Subject: Pump for our mobile mixing skids

Hello,

We build skids that mix grout and lime milk on building sites. Sand and lime wreck the valves and seals of the pumps we use now. We'd like a peristaltic hose pump with hydraulic drive, 300 a year.

It should deliver at least 6 L/min nonstop against 8 bar and lift grout (1.8 kg/L) from 3 m below, starting dry. Apart from the pinch, the passage must be at least 18 mm clear. Operators run the pump backwards to free a blocked line. When it stops, the delivery line must not drain back.

Each skid works about 4,000 hours a year. Hoses wear, we know that, but the drive should go 20,000 hours before it needs new bearings. One fitter must be able to change the hose on the skid with hand tools. He should also see from outside that a hose has failed.

The space is 650 mm long, 550 mm deep and 480 mm high, with pipes leaving along the length. The pump may weigh 70 kg dry. It stands on a flat steel deck and is held by M12 bolts; we drill the deck to suit you. Everything around it gets splashed with lime.

The skid supplies oil at up to 10 L/min and 100 bar through G1/2 fittings, with an adjustable relief valve. The ports must follow EN 1092-1, DN25 PN16, and you supply the counter flanges. Our delivery pipe is 33.7 mm outside and gets welded in. The suction line is a hose of 32 mm bore, held by clips.

A small pump works with its own iron foundry and machine shop will build the pumps. At this volume it won't pay for hardened blanking dies, and it sets no more than 12 chills in a mould.

Regards,
Purchasing, mixing skids

The designer's answer:

**What the hose has to be**

The hose sets everything else, so I start there. Each end needs a rigid insert that the hose is clamped onto, and that insert is the narrowest place. In a 25 mm hose I can fit one with a 20 mm bore, against the 18 mm asked. A 20 mm hose would leave about 15 mm. A 32 mm hose could turn more slowly, but the pump grows with it: scaled by (32/25)³, some 50 kg of pump without its motor becomes 105 kg, and the limit is 70 kg. So I take 25 mm bore and 54 mm outside, in cord-reinforced natural rubber rated for 16 bar. Its 14.5 mm wall must also spring open to make the suction.

I lay the hose on a 123 mm radius. One turn sweeps π/4 · 25² · 2π · 123 = 0.38 L. The pinches themselves hold part of that shut, and I estimate 0.28 L delivered. At 25 rpm that gives 7 L/min. I design the pressure parts for 10 bar.

**Half a turn, two pinches**

One pinch on a full turn of hose would flex it half as often. But the hose has to pass itself, and flattened it is 26 + π(54 − 26)/2 = 70 mm wide, so the front coil lies 70 mm further from the bearings. That cuts the front bearing's life to about 10,000 hours by the sum below. If the ports then point opposite ways, the length is at least 2 × 345 = 690 mm, also too much.

I choose a half-circle track and two pinches 180° apart, with both ports on one side. Pointing them upwards would keep the bath in during a hose change, but the flanges would stand 215 + 345 = 560 mm above the deck. They point sideways.

The line must not drain back, so one pinch has to be shut at every angle. The track, at 150 mm radius, runs on straight past the half circle. There the gap opens slowly: 12° further on it is 150 − 124 · cos 12° = 28.7 mm, still less than the two walls' 29 mm. The second pinch has closed before the first lets go.

**Shoes in a bath**

Rollers rub less, but a gentle ramp needs a large radius. A roller of 55 mm radius with its crown at 124 mm would reach to 14 mm from the axis, inside the 35 mm shaft. A fixed shoe can have that ramp. It slides at only 0.32 m/s, in glycerine. The shoes are 6061-T6, milled and hard anodised, and the same both ways for reversing.

The gap at the crown is 150 − 124 = 26 mm, which squeezes the two walls by a tenth. Four 0.5 mm shims under each shoe set it. Taking them out opens the gap to 28 mm for lower pressure and an easier life for the hose. Their slots let them slide out to the front once the shoe's bolts are slackened.

**Carrying an overhung rotor**

I estimate 5 to 7 kN on a shoe, 100 N m running and 185 N m to start. All three are to be measured. A bearing in the cover would support the rotor on both sides, but it would fill the place where I want a window, and the cover would have to locate a shaft. So the rotor overhangs.

The bearings are a sealed 6211 in the casing and a sealed 6009 in the motor plate, 90 mm apart. The hose's middle lies 67.5 mm ahead of the front one, which carries 7 · (67.5 + 90)/90 = 12.3 kN. With a rating of 43.6 kN, (43.6/12.3)³ million turns at 25 rpm make about 30,000 hours. The rear one carries 5.3 kN against a rating of 20.8 kN, which makes about 40,000. The load turns with the rotor, so the outer rings need a tight fit as well as the inner ones.

The shaft is 42CrMo4. Its worst bending is where the 45 mm seal track meets the front journal: 7 kN · 53 mm on that diameter gives 41 MPa. The sharp corner can triple that to some 125 MPa, against about 300 MPa that the quenched and tempered steel bears in fatigue. The key sees 185 N m / 17.5 mm = 10.6 kN on about 31 × 3 mm, or 114 MPa, where ductile iron yields at some 250 MPa. The rotor is ductile iron, cast, and sits between a shoulder and an end washer with 0.3 mm of float. The washer clamps on the shaft's end and leaves the rotor free.

**Driving it within 550 mm**

A 100 cm³ orbital motor gives at most 159 N m at 100 bar, too little to start. I take 200 cm³, rated 300 N m. It needs 58 bar before losses for 185 N m, and 5 L/min at 25 rpm. A jaw coupling is some 110 mm long and would bring the depth to about 585 mm. Instead the motor's splined shaft enters the pump shaft, with 28 mm of engagement and 0.15 mm of float each way. One plate carries both the rear bearing and the motor's register, turned true to each other.

**A casing that holds oil, not pressure**

Track, necks, bearing hub and motor lantern have to line up, and at 300 a year a pattern pays. I make them one grey iron casting, with 1° of draft and 3 mm of stock on the track. A welded drum would need the same machining after it had warped. The ribs and bosses are thick places. They need chills or risers, and the foundry has yet to confirm that its 12 chills are enough.

The cover is 5 mm laser-cut plate on a 3 mm O-ring, which its 2.3 mm groove squeezes by 23%. An acrylic window shows the bath's level, and a bath that turns cloudy shows a burst hose. Blind posts hold the pane and set its gasket's squeeze. An open breather with a 9 mm bore lets the pump's own flow out after a burst. What passes the shaft seal drips from a hole under the lantern, ahead of the bearing.

The feet are 4 mm sheet, laser cut and bent. So are the port brackets, whose long legs are formed in a U tool. They carry pipe loads from the flanges into the casing. Rubber bushes, compression moulded, close the gap between neck and hose.

Flanges, inserts and the suction tail are turned from 304. The counter flanges are bored 34.5 mm for the 33.7 mm pipe, and one has the barbed tail welded in. Gaskets are cut with steel-rule dies. Motor, bearings, seals, hose, clamps and screws are bought.

**Putting it together**

The feet go on first. The shaft, with its front bearing, enters from behind, followed by the plate with the rear bearing. Then come lip seal, key, the rotor with its shoes, end washer and motor, and after them cover and window. The rotor itself draws the greased hose in through one 57 mm neck and out of the other. Bushes, clamps and port assemblies follow, and last the glycerine. A fitter changes a hose the same way, with the cover on. The open necks let a hand reach the turning shoes, so no pump is released without a spring-return oil valve, set too far off to reach into a neck, which he must hold for the rotor to run while a neck is open. He pushes the hose in as far as a shoe at standstill, then goes to the valve.

**Check against the brief**

- Space: met, at 573 mm long, 476 mm deep and 416 mm high, over tail, motor bolts and gasket tab. The overflow named below has still to fit in.
- Mass: about 60 kg by estimate, against 70 kg. To be weighed.
- Flow: to be tested, about 7 L/min by estimate against 6. The squeezed bore's shape is uncertain, so I measure the first pump before a figure is printed. Nonstop running isn't shown: 100 N m at 25 rpm is 262 W, and only 93 W of it goes into the product at 8 bar. How hot the rest makes bath and hose has to be worked out, then measured in a long run.
- 8 bar: the parts are designed for 10 bar and the hose is rated for 16. Tightness at the pinch is to be tested.
- Suction: 3 m of grout is 0.53 bar. To be tested, dry.
- Passage: met, 20 mm in the inserts and 25 mm in the hose and tail.
- Reversing: not met yet. The pump runs the same both ways, but the rating of the suction line's bursting disc has to be worked out from what the buyer's hose and clips hold. Holding the line: met in geometry. Tightness is to be tested, and that friction keeps the line's pressure from turning the rotor back.
- 20,000 hours: met by calculation for the pump's own bearings, 30,000 at 7 kN and 25 rpm, if the shoe force is confirmed and the oil flow is held to 5 L/min. The motor's life is to be confirmed by its supplier.
- G1/2 fittings, DN25 PN16 pattern (four 14 mm holes on 85 mm) and 33.7 mm pipe: met. The deck slots are 13 mm wide for M12, 296 mm apart along the length and 311 mm along the depth.
- Oil supply: not met yet. The flow must be set to 5 L/min, as the full 10 would turn the pump at 50 rpm and halve the front bearing's life to 15,000 hours. The model has no flow control valve, so the buyer has to say whether the skid can hold 5 L/min or needs one.
- Suction hose: met with its clips. The barbs are 32 mm, the hose's own bore, so the clips do the holding.
- Hose change: not met yet. The spring-return oil valve's type, its place on the skid and how the pump runs unheld once the necks are closed have to be worked out with the buyer. Then the change is to be tried by one fitter, who can't guide the hose while he holds the valve. Sight of a failure: provided for.
- Lime splashes: to be tested. Paint and stainless steel cover most of the outside. The bolts of flanges, motor and motor plate and the flanges' nuts and lock washers are only blackened and would rust, so they have to be changed to stainless steel. Lime attacks zinc and aluminium, so the bolted clamps and the plugs are stainless steel too, and the plugs' washers are copper. The clamps' threads are greased, as stainless steel can seize on itself.
- Volume and tooling: met as to blanking dies, as there are none. That 12 chills are enough is to be confirmed by the foundry.
- Cost: not costed.

Three weak spots remain. Nothing in the pump limits pressure: at full motor torque it could reach some 40 bar in a shut line, so the oil relief valve must be set and the delivery line needs one of its own. Reversing can put the same pressure on the clipped suction hose, so before release that line needs a bursting disc next to the pump, which bears the suction, is rated below what hose and clips hold and blows towards the deck. After a burst, product spills from the breather, and lime left in the casing would attack the aluminium shoes. And the cover would yield at an estimated 2 to 3 bar, while a full delivery line can push back at 8, and with a non-return valve it couldn't be freed by reversing. So before release a wide overflow, piped down to the deck, must replace the breather and keep the casing under the 0.5 bar that the shaft seal bears. Against 8 bar behind a 20 mm insert that takes at least 20 · (7.5/0.5)^¼ = 39 mm of bore, too much for the breather's boss, so a place clear of hose and bath is still to be found. The model still has the open breather, and it lacks the overflow, the bursting disc and the spring-return oil valve.

design.py (build123d, millimetres) builds the pieces and their assembly, and ends with product, the parts list, where each made piece names the folder of its shop programs. Its other words: bodies: what moves as one, the first standing still; joins: how the copies of a body hold; joints: a tree, each at 0 in the pose drawn; order: each copy with the way it comes from, and how far; show: about six seconds of the product at work; tube: a soft hose that may be pinched shut; in_place: wound, tied or threaded where it sits; yearly: how many are made in a year; spec: the ratings, loads, sizes and flows of such a product; tolerances: datums, sizes and fits that matter, by piece. Part 1 of 2:

FILE: design.py
"""Peristaltic hose pump, DN25, with a two-shoe rotor and an orbital hydraulic motor."""
from functools import cache
from math import cos, radians, sin, tan

from build123d import *


# Pieces on the pump's axis: X toward the ports, Y down, Z from the casing's rim to the motor.
AXIS_HEIGHT = 215
DRAFT, STOCK = 1, 3  # on castings
PITCH = {8: 1.25, 10: 1.5, 12: 1.75, 20: 1.5}
TAP_DRILL = {8: 6.8, 10: 8.5, 12: 10.2, 20: 18.5}
CLEARANCE = {8: 9, 10: 11, 12: 14}
WASHER, END_WASHER = (8.4, 16, 1.6), (13.5, 44, 4)  # ISO 7089 M8, ISO 7094 M12: bore, outside, thickness
LOCK_WASHER = {8: (8.1, 12.7, 2), 12: (12.2, 21.1, 2.5)}  # DIN 7980 and DIN 127 split rings, drawn closed
WEDGE_WASHER = {10: (10.7, 16.6, 2), 12: (13, 19.5, 2)}  # DIN 25201 locking pairs, drawn as one ring
HEXAGON = {8: (13, 5.3, 6.8), 10: (16, 6.4, 8.4), 12: (18, 7.5, 10.8)}  # flats, head, nut
CAP_HEAD = {8: (13, 6), 10: (16, 8)}  # ISO 4762: head, socket

# Hose: it delivers 0.28 L a turn, 7.1 L/min at 25 rpm; a shoe shuts it and squeezes its two walls by a tenth
HOSE_BORE, HOSE_D, PORT_OFFSET, SHOE_GAP = 25, 54, 123, 26
TRACK_R = PORT_OFFSET + HOSE_D / 2

# Casing
RIM_R, RIM_T, DRUM_R, DRUM_BACK, MID = 175, 18, 165, 80, 37
NECK_H, NECK_FRONT = 70, 2
CHAMBER, TRACK_CORNER_R, NECK_BORE = 73, 3, 57  # the flattened hose is 70 wide
PASSAGE_FRONT, PASSAGE_BACK, PASSAGE_R, FUNNEL_X = 7, 72, 4, (145, 175)
RUN_OUT_FRONT, RUN_OUT_L, RUN_OUT_R = 8, 55, 40  # the machined track runs on straight until the hose has opened
LEAD_IN, LEAD_IN_ANGLE = 2, 30  # at the mouths that take seal, bearing and hose
PAD_X, PAD_R, PAD_PITCH, PAD_W = 170, 11, 74, 88
SPIGOT_D, SPIGOT_ROOT_D, SPIGOT_START, SPIGOT_END = 68, 74, 183, 201
PLUG_X, PLUG_Y, PLUG_BOSS_D, PLUG_FACE = 132, 144, 27, -11
VENT_X, VENT_TOP, VENT_Z, VENT_BOSS_D, VENT_DEPTH = 67, 169, 77, 32, 46
RIB_CIRCLE_R, RIB_R, FOOT_FACE, SHORT_RIB_START, SHORT_RIB_RAMP = 163, 11.5, 86, 42, 16
FOOT_ANGLES, TOP_RIB_ANGLE = (0, -30, 30, 150, 180, 210), 90  # above the ports' direction
LANTERN_R, LANTERN_END = 91, 200
LANTERN_WALL, LANTERN_LIP, REGISTER_D = 6, 15, 140
HUB_R, HUB_END, LANTERN_FLOOR, SHOULDER_D = 60, 117, 84, 67
# What passes the shaft seal drips into a gutter ahead of the bearing; a hole leads from there and from the lantern to the open
GUTTER_D, GUTTER_Z, DRAIN_D, DRAIN_Z = 88, 84, 8, 89
ORING_BORE, ORING_CORD, GROOVE_W, GROOVE_DEPTH = 307, 3, 4.2, 2.3

# Cover and window
COVER_T, COVER_SCREW_R = 5, 165
COVER_ANGLES = (0, 30, 75, 105, 135, 165, 195, 225, 255, 285, 330)
WINDOW_OFFSET, WINDOW_ANGLE, WINDOW_D, WINDOW_T = 70, 45, 154, 10
OPENING_D, WINDOW_SCREW_R = 112, 66
LEVELS, LEVEL_L, LEVEL_W, LEVEL_DEPTH = (14, 42), 20, 1, 0.3  # lubricant marks, below the pane's centre
# Blind posts take the window's screws (10 N m), keep the lubricant in and set the sponge gasket's squeeze
WINDOW_GASKET_T, WINDOW_GAP, SPOT_D, SPOT_DEPTH = 4, 2.7, 18, 0.7
POST_D, POST_HEAD_D, POST_HEAD_T, POST_HOLE, PANE_HOLE = 12, 16, 2, 12.3, 13.5
POST_L = COVER_T + WINDOW_GAP + WINDOW_T - SPOT_DEPTH

# Shaft, with a sealed 6211 in the casing and a sealed 6009 in the motor plate, DIN 3760 lip seal, DIN 6885 key
FRONT_BEARING, REAR_BEARING, BEARING_Z = (55, 100, 21), (45, 75, 16), (94, 186.5)  # bore, outside, width
BEARING_END = (BEARING_Z[0] + FRONT_BEARING[2], BEARING_Z[1] + REAR_BEARING[2])
# The shoe's load turns with the rotor, so the outer rings sit tight too: journals k6, housings N7, at the middle of their bands
JOURNAL_D = (FRONT_BEARING[0] + 0.01, REAR_BEARING[0] + 0.01)
HOUSING_D = (FRONT_BEARING[1] - 0.025, REAR_BEARING[1] - 0.025)
SEAL_BORE, SEAL_D, SEAL_W, SEAL_DEPTH, SEAL_PRESS = 45, 72, 8, 9, 0.2
SEAL_TRACK_END, SHAFT_END, END_FLOAT = 90, 204, 0.5
SEAT_D, COLLAR_D, COLLAR_W, BODY_D = 35, 64, 4, 51
ROTOR_KEY, KEYWAY_DEPTH, KEY_PROUD, SEAT_PLAY = (10, 8, 36), 3.3, 3, 0.02
# Coupling: a loose, greased SAE J499 6B 1 inch spline at the rear bearing, in which the motor's shaft floats 0.15 each way
SPLINE, SPLINE_TEETH, SPLINE_PLAY = (25.4, 21.6, 6.35), 6, 0.3  # outside, root, tooth
SOCKET_D, SOCKET_DEPTH, SPLINE_Z = 27, 48, (162, 190)

# Rotor, and its shoes: on four shims each for 10 bar, on fewer for less
ROTOR_R, ROTOR_W, ROTOR_RIM, ROTOR_WEB, ROTOR_POSE = 86, 56, 9, 8, 135
ROTOR_HUB_R, ROTOR_HUB_W, OPENING_R, OPENING_W = 34, 38, 37.5, 74
ROTOR_FRONT, ROTOR_BACK = MID - ROTOR_HUB_W / 2, MID + ROTOR_HUB_W / 2  # it fits either way round
ROTOR_FLOAT = 0.3  # the end washer is bolted tight on the shaft's end and shuts the rotor in
SHAFT_START = ROTOR_FRONT - ROTOR_FLOAT
ROTOR_FLAT, BOLT_SEAT, SHOE_BOLT_PITCH = 82, 74, 30
SHIM_T, SHIM_L, SHIM_GRIP, SHIMS = 0.5, 52, 4, 4
SHOE_W, CROWN_ANGLE, RAMP_R, SHOE_INNER_R = 58, 2, 55, 89
CROWN_R, SHOE_BASE = TRACK_R - SHOE_GAP, ROTOR_FLAT + SHIMS * SHIM_T

# Motor plate and motor: SAE A two-bolt mount, whose pilot is 82.50 to 82.55
PLATE_R, PLATE_T, PLATE_SCREW_R, PLATE_EAR_R = 77, 12, 80, 13
PLATE_SPIGOT, REGISTER_PLAY, PLATE_BOSS_D, PLATE_BOSS_L = 3, 0.04, 90, 15
PILOT_D, PILOT_L, PILOT_BORE, PILOT_DEPTH = 82.55, 6, 82.6, 7
WEEP_D, WEEP_ANGLE, WEEP_DEPTH = 5, -70, 37  # lets out oil that passes the motor's own seal
MOTOR_BOLT_PITCH, MOTOR_FLANGE_T, MOTOR_SHAFT_L, MOTOR_SPLINE_L = 106.4, 16, 50, 32
MOTOR_FACE = LANTERN_END + PLATE_T
MOTOR_NECK_D, MOTOR_D, MOTOR_SHOULDER, MOTOR_L, MOTOR_SEAMS = 76, 115, 88, 200, (124, 189)
OIL_FACE, OIL_PORTS, BONDED_SEAL = 62, ((-19, 88), (19, 60)), (21.5, 28.6, 2.5)  # G1/2

# Feet and port brackets
SHEET_T, BEND_R = 4, 4
BEND = SHEET_T + BEND_R
FOOT_X, SOLE_W, FOOT_FRONT, FOOT_REAR, FOOT_CORNER_R = 116, 60, -55, 332, 15
RAIL_H, FOOT_TOP, FOOT_SHOULDER = 40, 325, 168
FOOT_KNEE, LUG_EDGE = (225, 115), 11
SLOT_X, SLOT_YS, SLOT_L, SLOT_W = 32, (-31, 280), 28, 13
EAR_R, WAIST_H, WAIST_START, WAIST_END, WEB_H, WEB_BORE = 10, 57, 196, 287, 92, 57

# Pieces on a port's axis: Y up, Z outward from the pump's middle plane. Flanges: EN 1092-1 DN25 PN16
FLANGE_D, FLANGE_PCD, FLANGE_T, FACE_D, FACE_T, FLANGE_BORE = 115, 85, 14, 68, 2, 34.5
FLANGE_X, GASKET_T, GASKET_GAP, GASKET_BORE, TAB_REACH, TAB_R = 309, 5, 4, 27, 78, 8
GASKET_X = FLANGE_X + FLANGE_T + FACE_T
OUTER_FACE = GASKET_X + GASKET_GAP + FACE_T + FLANGE_T
INSERT_D, INSERT_BORE, INSERT_L, INSERT_COLLAR_D, INSERT_COLLAR_T = 27, 20, 88, 48, 3
RECESS_D, PORT_BORE = INSERT_COLLAR_D + 0.5, INSERT_D + 1
TAIL_D, TAIL_BORE, TAIL_L, TAIL_SPIGOT, BARBS, BARB_PITCH, BARB_H = 32, 25, 52, 12, 5, 8, 1
BUSH_D, BUSH_STEP, BUSH_NOSE_D, BUSH_END = 76, 205, 61, 232
CLIP_X, BAND_X, BAND_BOLT_Y, TRUNNION_X, TRUNNION_R = 192, 218, 38, 10, 6.5
CLAMP_X, CLAMP_BOLT_Y, CLAMP_EAR = 254, 47, 9
BUSH_BITE, HOSE_BITE = 1.2, 2  # a clamp's bore is so much under the rubber that it grips


def lean(height):
    return height * tan(radians(DRAFT))


def polar(r, angle):
    """A place on the pump's face; the angle rises from the ports' direction."""
    return r * cos(radians(angle)), -r * sin(radians(angle))


def level(z):
    return Plane.XY.offset(z)


def facing_front(places, z):
    return [Location((x, y, z), (180, 0, 0)) for x, y in places]


STANDING = (Align.CENTER, Align.CENTER, Align.MIN)
HANGING = (Align.CENTER, Align.CENTER, Align.MAX)
PORTS = [Plane((0, y, MID), x_dir=(0, 0, 1), z_dir=(1, 0, 0)) for y in (-PORT_OFFSET, PORT_OFFSET)]
VENT = Plane((VENT_X, -VENT_TOP, VENT_Z), x_dir=(1, 0, 0), z_dir=(0, -1, 0))
WEEP = Plane((*polar(PLATE_R, WEEP_ANGLE), PLATE_T / 2), z_dir=(*polar(1, WEEP_ANGLE), 0))
WINDOW_AT = polar(WINDOW_OFFSET, WINDOW_ANGLE)
COVER_HOLES = [polar(COVER_SCREW_R, a) for a in COVER_ANGLES]
WINDOW_HOLES = [polar(WINDOW_SCREW_R, a) for a in range(0, 360, 60)]
PAD_HOLES = [(PAD_X, s * PORT_OFFSET + t * PAD_PITCH / 2) for s in (-1, 1) for t in (-1, 1)]
PLUG_HOLES = [(PLUG_X, -PLUG_Y), (PLUG_X, PLUG_Y)]
FOOT_HOLES = [polar(RIB_CIRCLE_R, a) for a in FOOT_ANGLES]
PLATE_HOLES = [polar(PLATE_SCREW_R, a) for a in range(45, 360, 90)]
MOTOR_HOLES = [(0, -MOTOR_BOLT_PITCH / 2), (0, MOTOR_BOLT_PITCH / 2)]
FLANGE_HOLES = [polar(FLANGE_PCD / 2, a) for a in range(45, 360, 90)]
SHOE_BOLT_YS = (-SHOE_BOLT_PITCH / 2, SHOE_BOLT_PITCH / 2)
PAD_FRONT, PAD_BACK = MID - PAD_W / 2, MID + PAD_W / 2
# Tapped holes: thread, its depth, the drill's depth
COVER_TAP, PAD_TAP, FOOT_TAP, SHOE_TAP = (8, 13.3, 15.2), (8, 15, 19), (10, 22, 27), (10, 22, 27)
PLUG_TAP, VENT_TAP, SHAFT_TAP = (20, 24, 30), (20, 16, VENT_DEPTH), (12, 25, 31)
PLATE_TAP, POST_TAP = (10, LANTERN_LIP + 4, LANTERN_LIP + 7), (8, 10.5, 13)


@cache
def tapped_hole(d, thread, depth):
    with BuildPart(mode=Mode.PRIVATE) as hole:
        Cylinder(d / 2, thread, align=HANGING)
        Cylinder(TAP_DRILL[d] / 2, depth, align=HANGING)
    return hole.part


@cache
def turned(*corners):
    """A solid about Z from the corners (r, z) of its section; a third number rounds that corner."""
    with BuildPart(mode=Mode.PRIVATE) as solid:
        with BuildSketch(Plane.XZ) as section:
            Polygon(*[c[:2] for c in corners])
            for r, z, radius in (c for c in corners if len(c) == 3):
                fillet(section.vertices().sort_by_distance((r, z))[0], radius)
        revolve(axis=Axis.Z)
    return solid.part


def ring(bore, outside, thickness, z=0):
    return turned((bore / 2, z), (outside / 2, z), (outside / 2, z + thickness), (bore / 2, z + thickness))


def lead_in(d):
    """The tapered mouth of a bore, below Z = 0."""
    return turned((0, 0), (0, -LEAD_IN), (d / 2, -LEAD_IN), (d / 2 + LEAD_IN * tan(radians(LEAD_IN_ANGLE)), 0))


@cache
def casing_outside():
    """The casing's outer form: rim, drum and motor lantern, with two necks, ribs and bosses."""
    ribs = [*FOOT_HOLES[1:], polar(RIB_CIRCLE_R, TOP_RIB_ANGLE)]
    pads = [(PAD_X, -PORT_OFFSET), (PAD_X, PORT_OFFSET)]
    boss_r = RIB_R - lean(FOOT_FACE) - 0.2
    with BuildPart(mode=Mode.PRIVATE) as body:
        with BuildSketch(level(NECK_FRONT)) as outline:
            Circle(DRUM_R)
            with Locations(pads):
                Rectangle(PAD_X, NECK_H, align=(Align.MAX, Align.CENTER))
                Rectangle(PAD_R, PAD_PITCH, align=(Align.MIN, Align.CENTER))
            with Locations(PAD_HOLES):
                Circle(PAD_R)
            with Locations(ribs):
                Circle(RIB_R)
            fillet([v for v in outline.vertices() if v.X < PAD_X and abs(v.Y) > 1], 3)
        extrude(amount=DRUM_BACK - NECK_FRONT)
        draft(body.faces().sort_by(Axis.Z)[1:-1], level(NECK_FRONT), DRAFT)
        fillet(body.faces().sort_by(Axis.Z)[-1].edges(), 2.5)
        add(turned((0, 0), (RIM_R, 0), (RIM_R, NECK_FRONT), (RIM_R - lean(RIM_T), RIM_T, 4), (DRUM_R - 1, RIM_T, 5),
                   (DRUM_R - 1, 2 * RIM_T), (0, 2 * RIM_T)))
        add(turned((0, CHAMBER), (TRACK_R, CHAMBER), (TRACK_R, DRUM_BACK), (LANTERN_R + lean(LANTERN_END - DRUM_BACK), DRUM_BACK, 5),
                   (LANTERN_R, LANTERN_END), (0, LANTERN_END)))
        for start, end, r in ((NECK_FRONT, PAD_FRONT, PAD_R), (CHAMBER, PAD_BACK, PAD_R - lean(PAD_BACK))):
            with BuildSketch(level(start)):
                with Locations(pads):
                    SlotCenterToCenter(PAD_PITCH, 2 * r, rotation=90)
            extrude(amount=end - start, taper=DRAFT)
        with Locations(PORTS):
            add(turned((0, PAD_X), (SPIGOT_ROOT_D / 2, PAD_X), (SPIGOT_ROOT_D / 2, SPIGOT_START), (SPIGOT_D / 2, SPIGOT_START),
                       (SPIGOT_D / 2, SPIGOT_END), (0, SPIGOT_END)))
        with Locations(ribs):
            add(turned((0, CHAMBER), (boss_r + lean(FOOT_FACE - CHAMBER), CHAMBER), (boss_r, FOOT_FACE), (0, FOOT_FACE)))
        with Locations(FOOT_HOLES[0]):
            full = SHORT_RIB_START + SHORT_RIB_RAMP
            add(turned((0, SHORT_RIB_START), (boss_r + lean(FOOT_FACE - full), full, 15), (boss_r, FOOT_FACE), (0, FOOT_FACE)))
        with Locations(facing_front(PLUG_HOLES, NECK_FRONT)):
            Cone(PLUG_BOSS_D / 2, PLUG_BOSS_D / 2 - 0.5, NECK_FRONT - PLUG_FACE, align=STANDING)
        with Locations(VENT):
            add(turned((0, 0), (VENT_BOSS_D / 2, 0), (VENT_BOSS_D / 2, -VENT_DEPTH - 12, 10), (0, -VENT_DEPTH - 12)))
    return body.part


def neck_passages(end):
    """The cored ways through the necks: their outer wall falls away from the track, and a funnel leads to the round mouth"""
    r = NECK_BORE / 2
    with BuildPart(mode=Mode.PRIVATE) as ways:
        for x, outer in ((0, HOSE_D / 2 - STOCK), (RUN_OUT_L + 5, r), (FUNNEL_X[0], r)):
            with BuildSketch(PORTS[0].offset(x)):
                with Locations((PASSAGE_FRONT - MID, -r)):
                    RectangleRounded(PASSAGE_BACK - PASSAGE_FRONT, r + outer, PASSAGE_R, align=Align.MIN)
        with BuildSketch(PORTS[0].offset(FUNNEL_X[1])) as mouth:
            Circle(r)
        loft(ruled=True)
        extrude(mouth.sketch, end - FUNNEL_X[1])
        mirror(about=Plane.XZ)
    return ways.part


def lantern_room(mouth_r, end):
    """The cored room round the bearing hub, under the lip that carries the motor plate"""
    r, lip = LANTERN_R - LANTERN_WALL, LANTERN_END - LANTERN_LIP
    return turned((0, HUB_END), (HUB_R, HUB_END, 3), (HUB_R + lean(HUB_END - LANTERN_FLOOR), LANTERN_FLOOR, 8),
                  (r + lean(lip - LANTERN_FLOOR), LANTERN_FLOOR, 8), (r, lip, 3), (mouth_r, lip), (mouth_r, end), (0, end))


def make_casing():
    groove_d = ORING_BORE + ORING_CORD
    bores = [turned((0, 0), (TRACK_R, 0), (TRACK_R, CHAMBER, TRACK_CORNER_R), (0, CHAMBER)),
             lantern_room(REGISTER_D / 2, LANTERN_END), neck_passages(SPIGOT_END),
             ring(groove_d - GROOVE_W, groove_d + GROOVE_W, GROOVE_DEPTH), ring(0, SEAL_D, SEAL_DEPTH, CHAMBER),
             ring(0, SHOULDER_D, HUB_END), ring(0, GUTTER_D, HUB_END - GUTTER_Z, GUTTER_Z),
             ring(0, HOUSING_D[0], HUB_END - BEARING_Z[0], BEARING_Z[0]),
             Location((0, 0, CHAMBER), (180, 0, 0)) * lead_in(SEAL_D), Pos(Z=HUB_END) * lead_in(HOUSING_D[0]),
             *[port.offset(SPIGOT_END) * lead_in(NECK_BORE) for port in PORTS]]
    with BuildPart() as casing:
        add(casing_outside())
        for bore in bores:
            add(bore, mode=Mode.SUBTRACT)
        with BuildSketch(level(RUN_OUT_FRONT)):
            with Locations([(RUN_OUT_L, side * (TRACK_R - RUN_OUT_R)) for side in (-1, 1)]):
                Circle(RUN_OUT_R)
                Rectangle(RUN_OUT_L, 2 * RUN_OUT_R, align=(Align.MAX, Align.CENTER))
        extrude(amount=CHAMBER - TRACK_CORNER_R - RUN_OUT_FRONT, mode=Mode.SUBTRACT)
        with BuildSketch(Plane.ZX):
            with Locations((DRAIN_Z, 0)):
                Circle(DRAIN_D / 2)
        extrude(amount=TRACK_R, mode=Mode.SUBTRACT)
        for places, tap in ((facing_front(COVER_HOLES, 0), COVER_TAP), (facing_front(PAD_HOLES, PAD_FRONT), PAD_TAP),
                            ([(*p, PAD_BACK) for p in PAD_HOLES], PAD_TAP), ([(*p, FOOT_FACE) for p in FOOT_HOLES], FOOT_TAP),
                            ([(*p, LANTERN_END) for p in PLATE_HOLES], PLATE_TAP),
                            (facing_front(PLUG_HOLES, PLUG_FACE), PLUG_TAP), ([VENT], VENT_TAP)):
            hole = tapped_hole(*tap)
            with Locations(places):
                add(hole, mode=Mode.SUBTRACT)
    return casing.part


def make_cover():
    with BuildPart() as cover:
        Cylinder(RIM_R, COVER_T, align=STANDING)
        with Locations(COVER_HOLES):
            Hole(CLEARANCE[8] / 2)
        with Locations(WINDOW_AT):
            Hole(OPENING_D / 2)
            with Locations(WINDOW_HOLES):
                Hole(POST_HOLE / 2)
    return cover.part


def make_window_post():
    r, head, hole = POST_D / 2, POST_HEAD_D / 2, tapped_hole(*POST_TAP)
    with BuildPart() as post:
        add(turned((0, -POST_HEAD_T), (head, -POST_HEAD_T), (head, 0), (r, 0), (r, POST_L), (0, POST_L)))
        with Locations((0, 0, POST_L)):
            add(hole, mode=Mode.SUBTRACT)
    return post.part


def make_window():
    with BuildPart() as window:
        Cylinder(WINDOW_D / 2, WINDOW_T, align=STANDING)
        chamfer(window.edges().sort_by(Axis.Z)[0], 1)
        with Locations(WINDOW_HOLES):
            Hole(PANE_HOLE / 2)
            Cylinder(SPOT_D / 2, SPOT_DEPTH, align=STANDING, mode=Mode.SUBTRACT)
        with BuildSketch():
            with Locations([(0, y) for y in LEVELS]):
                SlotCenterToCenter(LEVEL_L, LEVEL_W)
        extrude(amount=LEVEL_DEPTH, mode=Mode.SUBTRACT)
    return window.part

def make_window_gasket():
    with BuildPart() as gasket:
        add(ring(OPENING_D, WINDOW_D, WINDOW_GASKET_T))
        with Locations(WINDOW_HOLES):
            Hole(POST_D / 2)
    return gasket.part


def rotor_casting(stock=0):
    """A wheel of rim, web and hub, with two flats; Z is 0 in its web."""
    with BuildPart(mode=Mode.PRIVATE) as wheel:
        with BuildSketch():
            Circle(ROTOR_R)
            Rectangle(2 * (ROTOR_FLAT + STOCK), 4 * ROTOR_R, mode=Mode.INTERSECT)
        extrude(amount=ROTOR_W / 2, taper=DRAFT)
        with BuildSketch(level(ROTOR_W / 2)) as pocket:
            Circle(ROTOR_R - ROTOR_RIM + 1)
            Rectangle(2 * (BOLT_SEAT - 2), 4 * ROTOR_R, mode=Mode.INTERSECT)
            fillet(pocket.vertices(), 10)
        extrude(amount=(ROTOR_WEB - ROTOR_W) / 2, taper=2 * DRAFT, mode=Mode.SUBTRACT)
        end = ROTOR_HUB_W / 2 + stock
        Cone(ROTOR_HUB_R, ROTOR_HUB_R - 2 * lean(end), end, align=STANDING)
        mirror(about=Plane.XY)
        fillet([e for e in wheel.edges() if all(abs(abs(v.Z) - ROTOR_WEB / 2) < 0.01 for v in e.vertices())], 3)
    return wheel.part

def rotor_opening():
    """The room for a shoe's bolts, between hub and rim."""
    with BuildSketch(mode=Mode.PRIVATE) as opening:
        Rectangle(BOLT_SEAT, OPENING_W, align=(Align.MIN, Align.CENTER))
        Circle(OPENING_R, mode=Mode.SUBTRACT)
        fillet([v for v in opening.vertices() if abs(v.Y) > 1], 11)
    return opening.sketch


def make_rotor():
    with BuildPart() as rotor:
        add(rotor_casting())
        Box(2 * ROTOR_FLAT, 4 * ROTOR_R, 2 * ROTOR_W, mode=Mode.INTERSECT)
        with BuildSketch():
            Circle(SEAT_D / 2)
            Rectangle(SEAT_D / 2 + KEYWAY_DEPTH, ROTOR_KEY[0], align=(Align.MIN, Align.CENTER))
            add([rotor_opening(), Rot(Z=180) * rotor_opening()])
        extrude(amount=ROTOR_W, both=True, mode=Mode.SUBTRACT)
        with Locations((0, 0, ROTOR_HUB_W / 2), *facing_front([(0, 0)], -ROTOR_HUB_W / 2)):
            Cone(SEAT_D / 2, SEAT_D / 2 + 1, 1, align=HANGING, mode=Mode.SUBTRACT)
        with BuildSketch(Plane.YZ.offset(BOLT_SEAT), Plane.YZ.offset(-ROTOR_FLAT)):
            with Locations([(y, 0) for y in SHOE_BOLT_YS]):
                Circle(CLEARANCE[10] / 2)
        extrude(amount=ROTOR_FLAT - BOLT_SEAT, mode=Mode.SUBTRACT)
    return rotor.part


@cache
def shoe_outline():
    """A crown about the pump's axis between two ramps, whose ends dip under the open hose."""
    with BuildSketch(mode=Mode.PRIVATE) as outline:
        with BuildLine():
            crown = CenterArc((0, 0), CROWN_R, -CROWN_ANGLE, 2 * CROWN_ANGLE)
            ramp = JernArc(crown @ 1, crown % 1, RAMP_R, 110)
            Line(ramp @ 1, ((ramp @ 1).X, 0))
            mirror(edges()[1:], Plane.XZ)
        make_face()
        with BuildSketch(mode=Mode.SUBTRACT) as saddle:
            Circle(SHOE_INNER_R)
            Rectangle(2 * SHOE_BASE, 4 * ROTOR_R, mode=Mode.INTERSECT)
            fillet(saddle.vertices(), 15)
        fillet([outline.vertices().sort_by(Axis.Y)[k] for k in (0, -1)], 2)
    return outline.sketch


def make_shoe():
    hole = tapped_hole(*SHOE_TAP)
    with BuildPart() as shoe:
        extrude(shoe_outline(), SHOE_W / 2, both=True)
        with Locations([Location((SHOE_BASE, y, 0), (0, -90, 0)) for y in SHOE_BOLT_YS]):
            add(hole, mode=Mode.SUBTRACT)
    return shoe.part


def make_shim():
    """Slotted to the rear: with the shoe's bolts slackened it is drawn out by its front edge, which stands proud."""
    with BuildPart() as shim:
        with BuildSketch():
            with Locations((SHIM_GRIP / 2, 0)):
                RectangleRounded(ROTOR_W + SHIM_GRIP, SHIM_L, 2)
            with Locations([(-ROTOR_W / 2, y) for y in SHOE_BOLT_YS]):
                SlotCenterToCenter(ROTOR_W, CLEARANCE[10], mode=Mode.SUBTRACT)
        extrude(amount=SHIM_T)
    return shim.part


def make_key(width, height, length):
    """A DIN 6885 AB key along Z, with its back at X = 0 and its square end on Z = 0."""
    with BuildPart(mode=Mode.PRIVATE) as key:
        with BuildSketch(Plane.YZ):
            SlotOverall(2 * length, width, rotation=90)
            split(bisect_by=Plane.ZX)
        extrude(amount=-height)
    return key.part


def spline(grow):
    """The spline's section, so much larger across and on each tooth."""
    outside, root, tooth = (size + grow for size in SPLINE)
    with BuildSketch(mode=Mode.PRIVATE) as section:
        with PolarLocations(outside / 2, SPLINE_TEETH):
            Rectangle(outside / 2, tooth)
        Circle(outside / 2, mode=Mode.INTERSECT)
        Circle(root / 2)
    return section.sketch


def shaft_outline():
    """The corners (r, z) from the rotor's end: its seat, the seal's track, journal, collar, body and journal, all but collar and body with a lead-in."""
    seat, track, front, collar, body, rear = (d / 2 for d in (SEAT_D - SEAT_PLAY, SEAL_BORE, JOURNAL_D[0], COLLAR_D, BODY_D, JOURNAL_D[1]))
    back, stop = BEARING_END[0] + COLLAR_W, BEARING_Z[1] - END_FLOAT
    return [(seat - 1, SHAFT_START), (seat, SHAFT_START + 1), (seat, ROTOR_BACK), (track - 1, ROTOR_BACK), (track, ROTOR_BACK + 3),
            (track, SEAL_TRACK_END), (front - 1, SEAL_TRACK_END), (front, SEAL_TRACK_END + 2), (front, BEARING_END[0]),
            (collar, BEARING_END[0]), (collar, back), (body, back + collar - body), (body, stop),
            (rear, stop), (rear, SHAFT_END - 2), (rear - 1, SHAFT_END)]


def make_shaft():
    hole, keyseat, teeth = tapped_hole(*SHAFT_TAP), make_key(*ROTOR_KEY), spline(SPLINE_PLAY / 2)
    floor, r, root = SHAFT_END - SOCKET_DEPTH, SOCKET_D / 2, SPLINE[1] / 2
    with BuildPart() as shaft:
        add(turned((0, SHAFT_START), *shaft_outline(), (r + 0.5, SHAFT_END), (r, SHAFT_END - 0.5), (r, SPLINE_Z[1] + r - root),
                   (root, SPLINE_Z[1]), (root, SPLINE_Z[0]), (r, SPLINE_Z[0]), (r, floor), (0, floor)))
        with BuildSketch(level(SPLINE_Z[0])):
            add(teeth)
        extrude(amount=SHAFT_END - SPLINE_Z[0], mode=Mode.SUBTRACT)
        with Locations((SEAT_D / 2 + KEY_PROUD, 0, SHAFT_START)):
            add(keyseat, mode=Mode.SUBTRACT)
        with Locations(facing_front([(0, 0)], SHAFT_START)):
            add(hole, mode=Mode.SUBTRACT)
    return shaft.part


def plate_bore():
    """The corners (r, z) from the plate's boss to its motor side: the rear bearing's seat, its shoulder, the motor's register."""
    seat, shoulder, pilot = HOUSING_D[1] / 2, SHOULDER_D / 2, PILOT_BORE / 2
    stop, floor = BEARING_END[1] - LANTERN_END, PLATE_T - PILOT_DEPTH
    return [(seat + 0.5, -PLATE_BOSS_L), (seat, 1 - PLATE_BOSS_L), (seat, stop), (shoulder, stop),
            (shoulder, floor), (pilot, floor), (pilot, PLATE_T - 1), (pilot + 1, PLATE_T)]


def make_motor_plate():
    """It carries both the rear bearing and the motor, so that the two shafts meet on one centre."""
    weep = turned((0, 0), (0, -WEEP_DEPTH - 0.3 * WEEP_D), (WEEP_D / 2, -WEEP_DEPTH), (WEEP_D / 2, 0))
    with BuildPart() as plate:
        with BuildSketch() as outline:
            Circle(PLATE_R)
            with Locations(PLATE_HOLES):
                Circle(PLATE_EAR_R)
            fillet([v for v in outline.vertices() if abs(Vector(v).length - PLATE_R) < 0.01 and abs(v.Y) > 1], 10)
        extrude(amount=PLATE_T)
        for d, length in ((REGISTER_D - REGISTER_PLAY, PLATE_SPIGOT), (PLATE_BOSS_D, PLATE_BOSS_L)):
            Cylinder(d / 2, length, align=HANGING)
            chamfer(plate.edges().sort_by(Axis.Z)[0], 0.5)
        add(turned((0, -PLATE_BOSS_L), *plate_bore(), (0, PLATE_T)), mode=Mode.SUBTRACT)
        with Locations(PLATE_HOLES):
            Hole(CLEARANCE[10] / 2)
        with Locations(MOTOR_HOLES):
            Hole(12 / 2)
        with Locations(WEEP):
            add(weep, mode=Mode.SUBTRACT)
    return plate.part


def make_foot_right():
    """Stands on z = 0 with its upright's inner face on x = 0; the sole and the lug are bent outward."""
    holes = [(x - FOOT_X, AXIS_HEIGHT - y) for x, y in FOOT_HOLES[:3]]
    ear, strip = holes[0][0] + LUG_EDGE, holes[1][0] + LUG_EDGE
    bottom, top, edge = holes[1][1] - LUG_EDGE, holes[2][1] + LUG_EDGE, FOOT_FACE + BEND + 2
    with BuildPart() as foot:
        with BuildSketch(Plane.YZ) as upright:
            Polygon((FOOT_FRONT, BEND), (FOOT_REAR, BEND), (FOOT_REAR, RAIL_H), FOOT_KNEE, (FOOT_SHOULDER, FOOT_TOP),
                    (edge, FOOT_TOP), (edge, RAIL_H), (FOOT_FRONT, RAIL_H))
            fillet([v for v in upright.vertices() if v.Y > BEND], FOOT_CORNER_R)
        extrude(amount=SHEET_T)
        with BuildSketch() as sole:
            Polygon((BEND, FOOT_FRONT), (SOLE_W, FOOT_FRONT), (SOLE_W, FOOT_REAR), (BEND, FOOT_REAR))
            fillet(sole.vertices().group_by(Axis.X)[-1], FOOT_CORNER_R)
            with Locations([(SLOT_X, y) for y in SLOT_YS]):
                SlotOverall(SLOT_L, SLOT_W, mode=Mode.SUBTRACT)
        extrude(amount=SHEET_T)
        with BuildSketch(level(BEND)):
            Polygon((0, FOOT_FRONT), (SHEET_T, FOOT_FRONT), (SHEET_T, FOOT_REAR), (0, FOOT_REAR))
        revolve(axis=Axis((BEND, 0, BEND), (0, -1, 0)), revolution_arc=90)
        with BuildSketch(level(bottom)) as knee:
            Polygon((0, FOOT_FACE), (BEND + 2, FOOT_FACE), (BEND + 2, FOOT_FACE + SHEET_T),
                    (SHEET_T, FOOT_FACE + SHEET_T), (SHEET_T, edge), (0, edge))
            fillet(knee.vertices().sort_by_distance((SHEET_T, FOOT_FACE + SHEET_T))[0], BEND_R)
            fillet(knee.vertices().sort_by_distance((0, FOOT_FACE))[0], BEND)
        extrude(amount=top - bottom)
        with BuildSketch(Plane.XZ.offset(-FOOT_FACE - SHEET_T)) as lug:
            Polygon((BEND, bottom), (strip, bottom), (strip, AXIS_HEIGHT - LUG_EDGE), (ear, AXIS_HEIGHT - LUG_EDGE),
                    (ear, AXIS_HEIGHT + LUG_EDGE), (strip, AXIS_HEIGHT + LUG_EDGE), (strip, top), (BEND, top))
            fillet([v for v in lug.vertices() if v.X > BEND], 10)
            with Locations(holes):
                Circle(CLEARANCE[10] / 2, mode=Mode.SUBTRACT)
        extrude(amount=SHEET_T)
    return foot.part


def make_foot_left():
    return mirror(make_foot_right(), Plane.YZ)


def make_port_bracket():
    """A U about the port's axis, with the outside of its web on Z = 0."""
    with BuildPart() as bracket:
        with BuildSketch(Plane.XZ):
            with Locations((0, -FLANGE_X)):
                RectangleRounded(PAD_W + 2 * SHEET_T, 2 * FLANGE_X, BEND)
                RectangleRounded(PAD_W, 2 * (FLANGE_X - SHEET_T), BEND_R, mode=Mode.SUBTRACT)
        extrude(amount=WEB_H, both=True)
        with BuildSketch(Plane.ZY.shift_origin((0, 0, -FLANGE_X))) as cheek:
            with BuildLine():
                ear = CenterArc((PAD_X, PAD_PITCH / 2), EAR_R, 180, -130)
                Line((PAD_X - EAR_R, 0), ear @ 0)
                FilletPolyline(ear @ 1, (WAIST_START, WAIST_H / 2), (WAIST_END, WAIST_H / 2), (FLANGE_X - BEND, WEB_H / 2), radius=5)
                Polyline((FLANGE_X - BEND, WEB_H / 2), (FLANGE_X, WEB_H / 2), (FLANGE_X, 0))
                mirror(about=Plane.XZ)
            make_face()
            with Locations((PAD_X, -PAD_PITCH / 2), (PAD_X, PAD_PITCH / 2)):
                Circle(CLEARANCE[8] / 2, mode=Mode.SUBTRACT)
        extrude(amount=PAD_W, both=True, mode=Mode.INTERSECT)
        Hole(WEB_BORE / 2)
        with Locations(FLANGE_HOLES):
            Hole(CLEARANCE[12] / 2)
    return bracket.part


def flange(*bore):
    """A plate flange with its back on Z = 0; bore: the corners of its hole, from the raised face down."""
    r = FLANGE_D / 2
    with BuildPart() as disc:
        add(turned((r - 1, 0), (r, 1), (r, FLANGE_T - 1), (r - 1, FLANGE_T), (FACE_D / 2 + FACE_T, FLANGE_T),
                   (FACE_D / 2, FLANGE_T + FACE_T), *bore))
        with Locations(FLANGE_HOLES):
            Hole(CLEARANCE[12] / 2)
    return disc.part


def make_port_flange():
    face, recess, r = FLANGE_T + FACE_T, RECESS_D / 2, PORT_BORE / 2
    return flange((recess, face), (recess, face - INSERT_COLLAR_T), (r, face - INSERT_COLLAR_T), (r, 0))


def make_mating_flange():
    return flange((FLANGE_BORE / 2, FLANGE_T + FACE_T), (FLANGE_BORE / 2, 0))


def insert_barbs():
    """The corners (r, z) from the insert's nose to its plain shank; the barbs lie under the hose clamp"""
    r = INSERT_D / 2
    barbs = [(r - drop, k * BARB_PITCH + drop - INSERT_L) for k in range(1, BARBS + 1) for drop in (0, BARB_H)]
    return [(r - 2 * BARB_H, -INSERT_L), *barbs[:-1]]


def make_insert():
    bore, collar = INSERT_BORE / 2, INSERT_COLLAR_D / 2
    return turned((bore, -INSERT_L), *insert_barbs(), (INSERT_D / 2, -INSERT_COLLAR_T), (collar - 0.5, -INSERT_COLLAR_T),
                  (collar, 0.5 - INSERT_COLLAR_T), (collar, 0), (bore, 0))


def tail_barbs():
    """The corners (r, z) from the tail's spigot to its nose."""
    r, spigot = TAIL_D / 2, FLANGE_BORE / 2 - 0.1
    barbs = [(r - drop, TAIL_L - k * BARB_PITCH) for k in range(BARBS, 0, -1) for drop in (BARB_H, 0)]
    return [(spigot, -TAIL_SPIGOT), (spigot, 3), (r - BARB_H, 6), *barbs, (r - 2 * BARB_H, TAIL_L)]


def make_hose_tail():
    return turned((TAIL_BORE / 2, -TAIL_SPIGOT), *tail_barbs(), (TAIL_BORE / 2, TAIL_L))


def make_flange_gasket():
    with BuildPart() as gasket:
        with BuildSketch() as outline:
            Polygon((-22, FLANGE_D / 2 - 10), (22, FLANGE_D / 2 - 10), (0, TAB_REACH + TAB_R))
            fillet(outline.vertices().sort_by(Axis.Y)[-1], TAB_R)
            Circle(FLANGE_D / 2)
        extrude(amount=GASKET_T)
        Hole(GASKET_BORE / 2)
        with Locations(FLANGE_HOLES):
            Hole(CLEARANCE[12] / 2)
    return gasket.part


def make_port_bush():
    """A stepped sleeve over spigot and hose, with the spigot's end on Z = 0."""
    start, step, end = SPIGOT_START - SPIGOT_END, BUSH_STEP - SPIGOT_END, BUSH_END - SPIGOT_END
    return turned((SPIGOT_D / 2, start), (BUSH_D / 2, start), (BUSH_D / 2, step, 2), (BUSH_NOSE_D / 2, step, 1),
                  (BUSH_NOSE_D / 2, end, 1), (HOSE_D / 2, end), (HOSE_D / 2, 0, 1), (SPIGOT_D / 2, 0))


# Bought parts
def hose_run(wall):
    """The hose's outside, or its bore behind the wall: a U with the dent of the upper shoe"""
    with BuildPart(mode=Mode.PRIVATE) as run:
        with BuildLine():
            Line((FLANGE_X, PORT_OFFSET), (0, PORT_OFFSET))
            CenterArc((0, 0), PORT_OFFSET, 90, 180)
            Line((0, -PORT_OFFSET), (FLANGE_X, -PORT_OFFSET))
        with BuildSketch(Plane.YZ.offset(FLANGE_X)):
            with Locations((PORT_OFFSET, 0)):
                Circle(HOSE_D / 2 - wall)
        sweep()
        with BuildSketch():
            add(shoe_outline(), rotation=-ROTOR_POSE)
            if wall:
                offset(amount=wall)
        extrude(amount=SHOE_W / 2, both=True, mode=Mode.SUBTRACT)
    return run.part


def make_hose():
    with BuildPart() as hose:
        add(hose_run(0))
        add(hose_run((HOSE_D - HOSE_BORE) / 2), mode=Mode.SUBTRACT)
    return hose.part


@cache
def hexagon(flats, height, bore=0, z=0):
    r, edge = flats / 2, flats / 16
    with BuildPart(mode=Mode.PRIVATE) as head:
        with BuildSketch(level(z)):
            RegularPolygon(r, 6, major_radius=False)
        extrude(amount=height)
        add(turned((bore / 2, z), (r - 0.2, z), (1.2 * r, z + edge), (1.2 * r, z + height - edge), (r - 0.2, z + height),
                   (bore / 2, z + height)), mode=Mode.INTERSECT)
    return head.part


@cache
def make_bolt(d, length):
    with BuildPart() as bolt:
        add(hexagon(*HEXAGON[d][:2]))
        add(turned((0, 0), (0, -length), (0.4 * d, -length), (d / 2, 0.1 * d - length), (d / 2, 0)))
    return bolt.part


def make_nut(d):
    return hexagon(HEXAGON[d][0], HEXAGON[d][2], d)


@cache
def socket_screw(d, length, head_d, head_h, key, key_depth):
    with BuildPart() as screw:
        add(turned((0, -length), (d / 2, -length), (d / 2, 0), (head_d / 2, 0), (head_d / 2, head_h, 0.8), (0, head_h)))
        with BuildSketch(level(head_h)):
            RegularPolygon(key / 2, 6, major_radius=False)
        extrude(amount=-key_depth, mode=Mode.SUBTRACT)
    return screw.part


def make_cap_screw(d, length):
    return socket_screw(d, length, CAP_HEAD[d][0], d, CAP_HEAD[d][1], d / 2)


def make_breather():
    """An open vent with a 9 bore and four windows under its cap: it spills a burst hose's flow at under 0.1 bar."""
    with BuildPart() as breather:
        add(turned((4.5, -12), (10, -12), (10, 0), (13, 0), (13, 2), (6, 2), (6, 10), (7.5, 10), (7.5, 15, 1), (0, 15), (0, 12), (4.5, 12)))
        add(hexagon(20, 5, 9, 2))
        with Locations((0, 0, 7)), PolarLocations(5, 4):
            Box(6, 5.5, 3, align=STANDING, mode=Mode.SUBTRACT)
    return breather.part


def make_worm_clip():
    """A slotted band with its housing and worm. Drawn as one solid"""
    r = (BUSH_D - BUSH_BITE) / 2
    with BuildPart() as clip:
        add(ring(2 * r, 2 * r + 2.4, 14, -7))
        with PolarLocations(r + 1.2, 10, 112, 42):
            Box(1.2, 1.3, 8, mode=Mode.SUBTRACT)
        with Locations((0, r + 2, 0)):
            Box(18, 3, 16)
        with Locations(Location((9, r + 6.5, 0), (0, -90, 0))):
            add(turned((0, 0), (6, 0, 1.5), (6, 18), (3.5, 18), (3.5, 20), (5.5, 20), (5.5, 21), (0, 21)))
            add(hexagon(8, 5, z=21))
    return clip.part


def make_band_clamp():
    """A band whose two ends are looped round trunnions; the far one is tapped for the bolt. Drawn as one solid"""
    r = (BUSH_NOSE_D - BUSH_BITE) / 2
    with BuildPart() as clamp:
        with BuildSketch():
            Circle(r + 1.2)
            with Locations((-TRUNNION_X, BAND_BOLT_Y - 3), (TRUNNION_X, BAND_BOLT_Y - 3)):
                SlotCenterToCenter(6, 2 * TRUNNION_R + 2, rotation=90)
            Circle(r, mode=Mode.SUBTRACT)
            Rectangle(4, BAND_BOLT_Y, align=(Align.CENTER, Align.MIN), mode=Mode.SUBTRACT)
        extrude(amount=11, both=True)
        with Locations((0, BAND_BOLT_Y + 3, 0)):
            Box(60, 18, 12, mode=Mode.SUBTRACT)
        with Locations((-TRUNNION_X, BAND_BOLT_Y), (TRUNNION_X, BAND_BOLT_Y)):
            Cylinder(TRUNNION_R, 25)
        with Locations(Location((0, BAND_BOLT_Y, 0), (0, -90, 0))):
            add(ring(0, 11, TRUNNION_X + 2, TRUNNION_X))
            Cylinder(4.2, 30, align=STANDING, mode=Mode.SUBTRACT)
            Cylinder(4, 30, align=HANGING, mode=Mode.SUBTRACT)
    return clamp.part


def make_hose_clamp():
    """Two ribbed jaws, hinged below, with an ear each that the bolt draws together. Drawn as one solid"""
    r = (HOSE_D - HOSE_BITE) / 2
    with BuildPart() as clamp:
        add(turned((r, -13), (r + 7, -13, 1), (r + 7, -10, 1), (r + 5, -9), (r + 5, 9), (r + 7, 10, 1), (r + 7, 13, 1), (r, 13)))
        with BuildSketch(Plane.ZY):
            with Locations((0, CLAMP_BOLT_Y)):
                Circle(12.5)
                Rectangle(25, CLAMP_BOLT_Y - r - 2, align=(Align.CENTER, Align.MAX))
                Circle(CLEARANCE[10] / 2, mode=Mode.SUBTRACT)
        extrude(amount=CLAMP_EAR, both=True)
        Box(4, 2 * CLAMP_BOLT_Y, 30, align=(Align.CENTER, Align.MIN, Align.CENTER), mode=Mode.SUBTRACT)
        with Locations((0, -r - 8)):
            Cylinder(7, 22)
    return clamp.part

def make_bearing_ring(bore, outside, w, outer=False):
    """A bearing's ring from its seat to the balls, which are drawn as a rib on the inner one"""
    seat, play = (outside / 2, 0.04) if outer else (bore / 2, 0)
    r = bore / 2 + (outside - bore) / 6 + play
    top = r + (outside - bore) / 5
    return turned((seat, 0), (r, 0), (r, w / 4 - play), (top, w / 4 - play), (top, 3 * w / 4 + play),
                  (r, 3 * w / 4 + play), (r, w), (seat, w))


def make_lip_seal():
    r, outer = SEAL_BORE / 2, (SEAL_D + SEAL_PRESS) / 2
    return turned((r - 0.3, 2), (r + 1, 0.5), (r + 3, 0.5), (r + 3, SEAL_W - 2), (outer - 2, SEAL_W - 2), (outer - 2, 0),
                  (outer, 0), (outer, SEAL_W), (r + 1, SEAL_W))

def make_motor():
    """The fixed part of the orbital motor, with its mounting face on Z = 0."""
    r, neck, pilot = MOTOR_D / 2, MOTOR_NECK_D / 2, PILOT_D / 2 - 0.025
    seams = [c for z in MOTOR_SEAMS for c in ((r, z - 0.8), (r - 0.8, z), (r, z + 0.8))]
    with BuildPart() as motor:
        add(turned((0, -PILOT_L), (pilot, -PILOT_L), (pilot, 0), (neck, 0), (neck, MOTOR_SHOULDER, 3), (r, MOTOR_SHOULDER, 2), *seams,
                   (r, MOTOR_L, 3), (0, MOTOR_L)))
        with BuildSketch() as oval:
            Polygon((-62, 0), (0, -78), (62, 0), (0, 78))
            fillet([v for v in oval.vertices() if abs(v.X) < 1], 16)
            fillet([v for v in oval.vertices() if abs(v.Y) < 1], 48)
            with Locations(MOTOR_HOLES):
                Circle(13.5 / 2, mode=Mode.SUBTRACT)
        extrude(amount=MOTOR_FLANGE_T)
        with BuildSketch(Plane.YZ):
            SlotArc(Edge.make_line(*OIL_PORTS), 42)
        extrude(amount=OIL_FACE - 7)
        with BuildSketch(Plane.YZ):
            with Locations(OIL_PORTS):
                Circle(18)
        extrude(amount=OIL_FACE)
        with BuildSketch(Plane.YZ.offset(OIL_FACE)):
            with Locations(OIL_PORTS):
                Circle(21 / 2)
        extrude(amount=-16, mode=Mode.SUBTRACT)
        with Locations((0, 0, MOTOR_L)), PolarLocations(46, 7, -12):
            add(hexagon(15, 9))
        Hole(SPLINE[0] / 2 + 0.03, 10)
        add(ring(0, 35.1, 60.2, 9.9), mode=Mode.SUBTRACT)
    return motor.part


def make_motor_shaft():
    teeth, plain = spline(-SPLINE_PLAY / 2), MOTOR_SHAFT_L - MOTOR_SPLINE_L
    with BuildPart() as shaft:
        add(ring(0, SPLINE[0], plain + 10, -plain))
        add(ring(0, 35, 60, 10))
        with BuildSketch(level(-MOTOR_SHAFT_L)):
            add(teeth)
        extrude(amount=MOTOR_SPLINE_L)
    return shaft.part


if __name__ == "__main__":
    pump = Location((0, 0, AXIS_HEIGHT), (-90, 0, 0))
    turning = pump * Rot(Z=-ROTOR_POSE)
    hub = turning * Location((0, 0, SHAFT_START), (180, 0, 0))
    sides = [turning * Pos(Z=MID) * Rot(Z=a) for a in (0, 180)]
    ports = [pump * port.location for port in PORTS]
    pane = pump * Pos(*WINDOW_AT, -COVER_T - WINDOW_GAP - WINDOW_T)
    post_tops = [pane * p for p in facing_front(WINDOW_HOLES, SPOT_DEPTH)]
    motor = pump * Pos(Z=MOTOR_FACE)
    m8_seats = [*[pump * p for p in facing_front(COVER_HOLES, -COVER_T)],
                *[pump * p for p in facing_front(PAD_HOLES, PAD_FRONT - SHEET_T)], *[pump * Pos(*p, PAD_BACK + SHEET_T) for p in PAD_HOLES]]
    foot_seats = [pump * Pos(*p, FOOT_FACE + SHEET_T) for p in FOOT_HOLES]
    shoe_seats = [side * Location((BOLT_SEAT, y, 0), (0, -90, 0)) for side in sides for y in SHOE_BOLT_YS]
    plug_seats = [pump * p for p in facing_front(PLUG_HOLES, PLUG_FACE)]
    oil_seats = [motor * Location((OIL_FACE, *p), (0, 90, 0)) for p in OIL_PORTS]
    flange_axes = [port * Pos(*p) for port in ports for p in FLANGE_HOLES]
    screw, washer, lock_washer = make_cap_screw(8, 20), ring(*WASHER), ring(*LOCK_WASHER[8])
    assembly = Compound(children=[
        pump * make_casing(),  # Casing-1
        Location((FOOT_X, 0, 0)) * make_foot_right(),  # Foot right-1
        Location((-FOOT_X, 0, 0)) * make_foot_left(),  # Foot left-1
        *[p * ring(*WEDGE_WASHER[10]) for p in foot_seats],  # Foot washer
        *[p * Pos(Z=WEDGE_WASHER[10][2]) * make_cap_screw(10, 25) for p in foot_seats],  # Foot screw
        turning * make_shaft(),  # Shaft-1
        pump * Pos(Z=BEARING_Z[0]) * make_bearing_ring(*FRONT_BEARING),  # Front bearing inner ring-1
        pump * Pos(Z=BEARING_Z[0]) * make_bearing_ring(*FRONT_BEARING, outer=True),  # Front bearing outer ring-1
        pump * Pos(Z=BEARING_Z[1]) * make_bearing_ring(*REAR_BEARING),  # Bearing inner ring-1
        pump * Pos(Z=BEARING_Z[1]) * make_bearing_ring(*REAR_BEARING, outer=True),  # Bearing outer ring-1
        pump * Pos(Z=CHAMBER + SEAL_DEPTH - SEAL_W) * make_lip_seal(),  # Lip seal-1
        turning * Pos(SEAT_D / 2 + KEY_PROUD, 0, SHAFT_START) * make_key(*ROTOR_KEY),  # Rotor key-1
        turning * Pos(Z=MID) * make_rotor(),  # Rotor-1
        *[side * Location((ROTOR_FLAT + k * SHIM_T, 0, 0), (0, 90, 0)) * make_shim() for side in sides for k in range(SHIMS)],  # Shim
        *[side * make_shoe() for side in sides],  # Shoe
        *[p * ring(*WEDGE_WASHER[10]) for p in shoe_seats],  # Shoe washer
        *[p * Pos(Z=WEDGE_WASHER[10][2]) * make_bolt(10, 30) for p in shoe_seats],  # Shoe bolt
        hub * ring(*END_WASHER),  # End washer-1
        hub * Pos(Z=END_WASHER[2]) * ring(*WEDGE_WASHER[12]),  # End lock washer-1
        hub * Pos(Z=END_WASHER[2] + WEDGE_WASHER[12][2]) * make_bolt(12, 25),  # End bolt-1
        pump * Pos(Z=LANTERN_END) * make_motor_plate(),  # Motor plate-1
        *[motor * Pos(*p) * ring(*WEDGE_WASHER[10]) for p in PLATE_HOLES],  # Plate washer
        *[motor * Pos(*p, WEDGE_WASHER[10][2]) * make_bolt(10, 30) for p in PLATE_HOLES],  # Plate bolt
        motor * make_motor(),  # Motor-1
        turning * Pos(Z=MOTOR_FACE) * make_motor_shaft(),  # Motor shaft-1
        *[motor * Pos(*p, MOTOR_FLANGE_T) * ring(*WEDGE_WASHER[12]) for p in MOTOR_HOLES],  # Motor washer
        *[motor * Pos(*p, MOTOR_FLANGE_T + WEDGE_WASHER[12][2]) * make_bolt(12, 30) for p in MOTOR_HOLES],  # Motor screw
        *[p * ring(*BONDED_SEAL) for p in oil_seats],  # Oil port washer
        *[p * Pos(Z=BONDED_SEAL[2]) * socket_screw(21, 14, 26, 4, 10, 7) for p in oil_seats],  # Oil port plug
        pump * Pos(Z=GROOVE_DEPTH - ORING_CORD / 2) * Torus((ORING_BORE + ORING_CORD) / 2, ORING_CORD / 2),  # Cover O-ring-1
        pump * Pos(Z=-COVER_T) * make_cover(),  # Cover-1
        *[p * Pos(Z=-POST_L) * make_window_post() for p in post_tops],  # Window post
        pane * Pos(Z=WINDOW_T + (WINDOW_GAP - WINDOW_GASKET_T) / 2) * make_window_gasket(),  # Window gasket-1
        pane * make_window(),  # Window-1
        *[p * washer for p in m8_seats + post_tops],  # Washer M8
        *[p * Pos(Z=WASHER[2]) * lock_washer for p in m8_seats + post_tops],  # Lock washer M8
        *[p * Pos(Z=WASHER[2] + LOCK_WASHER[8][2]) * screw for p in m8_seats],  # Screw M8
        *[p * Pos(Z=WASHER[2] + LOCK_WASHER[8][2]) * make_cap_screw(8, 12) for p in post_tops],  # Window screw
        *[p * ring(20.2, 24, 1.5) for p in plug_seats],  # Plug washer
        *[p * Pos(Z=1.5) * socket_screw(20, 14, 25, 4, 10, 7) for p in plug_seats],  # Plug
        pump * VENT.location * make_breather(),  # Breather-1
        pump * Pos(Z=MID) * make_hose(),  # Hose-1
        *[p * Pos(Z=SPIGOT_END) * make_port_bush() for p in ports],  # Port bush
        *[p * Pos(Z=CLIP_X) * Rot(Z=-15) * make_worm_clip() for p in ports],  # Worm clip
        *[p * Pos(Z=BAND_X) * make_band_clamp() for p in ports],  # Band clamp
        *[p * Location((-2 * TRUNNION_X - 2, BAND_BOLT_Y, BAND_X), (0, -90, 0)) * make_bolt(8, 60) for p in ports],  # Band bolt
        *[p * Pos(Z=CLAMP_X) * make_hose_clamp() for p in ports],  # Hose clamp
        *[p * Location((CLAMP_EAR, CLAMP_BOLT_Y, CLAMP_X), (0, 90, 0)) * make_bolt(10, 55) for p in ports],  # Clamp bolt
        *[p * Location((-CLAMP_EAR, CLAMP_BOLT_Y, CLAMP_X), (0, -90, 0)) * make_nut(10) for p in ports],  # Clamp nut
        *[p * Pos(Z=FLANGE_X) * make_port_bracket() for p in ports],  # Port bracket
        *[p * Pos(Z=FLANGE_X) * make_port_flange() for p in ports],  # Port flange
        *[p * Pos(Z=GASKET_X) * make_insert() for p in ports],  # Insert
        *[p * Pos(Z=GASKET_X + (GASKET_GAP - GASKET_T) / 2) * make_flange_gasket() for p in ports],  # Flange gasket
        *[p * Location((0, 0, OUTER_FACE), (180, 0, 0)) * make_mating_flange() for p in ports],  # Mating flange
        ports[1] * Pos(Z=OUTER_FACE) * make_hose_tail(),  # Hose tail-1
        *[p * Location((0, 0, FLANGE_X - SHEET_T), (180, 0, 30)) * make_bolt(12, 60) for p in flange_axes],  # Flange bolt
        *[p * Pos(Z=OUTER_FACE) * ring(*LOCK_WASHER[12]) for p in flange_axes],  # Lock washer M12
        *[p * Pos(Z=OUTER_FACE + LOCK_WASHER[12][2]) * make_nut(12) for p in flange_axes],  # Flange nut
    ])

GREEN, PALE, BLACK = "#4fd41e paint", "#d2d2cc paint", "blackened steel"
MOTOR = "orbital hydraulic motor 200 cm3, 300 N m, SAE A mount, 6B 1 inch splined shaft"


def copies(name, last, first=1):
    return [f"{name}-{k}" for k in range(first, last + 1)]
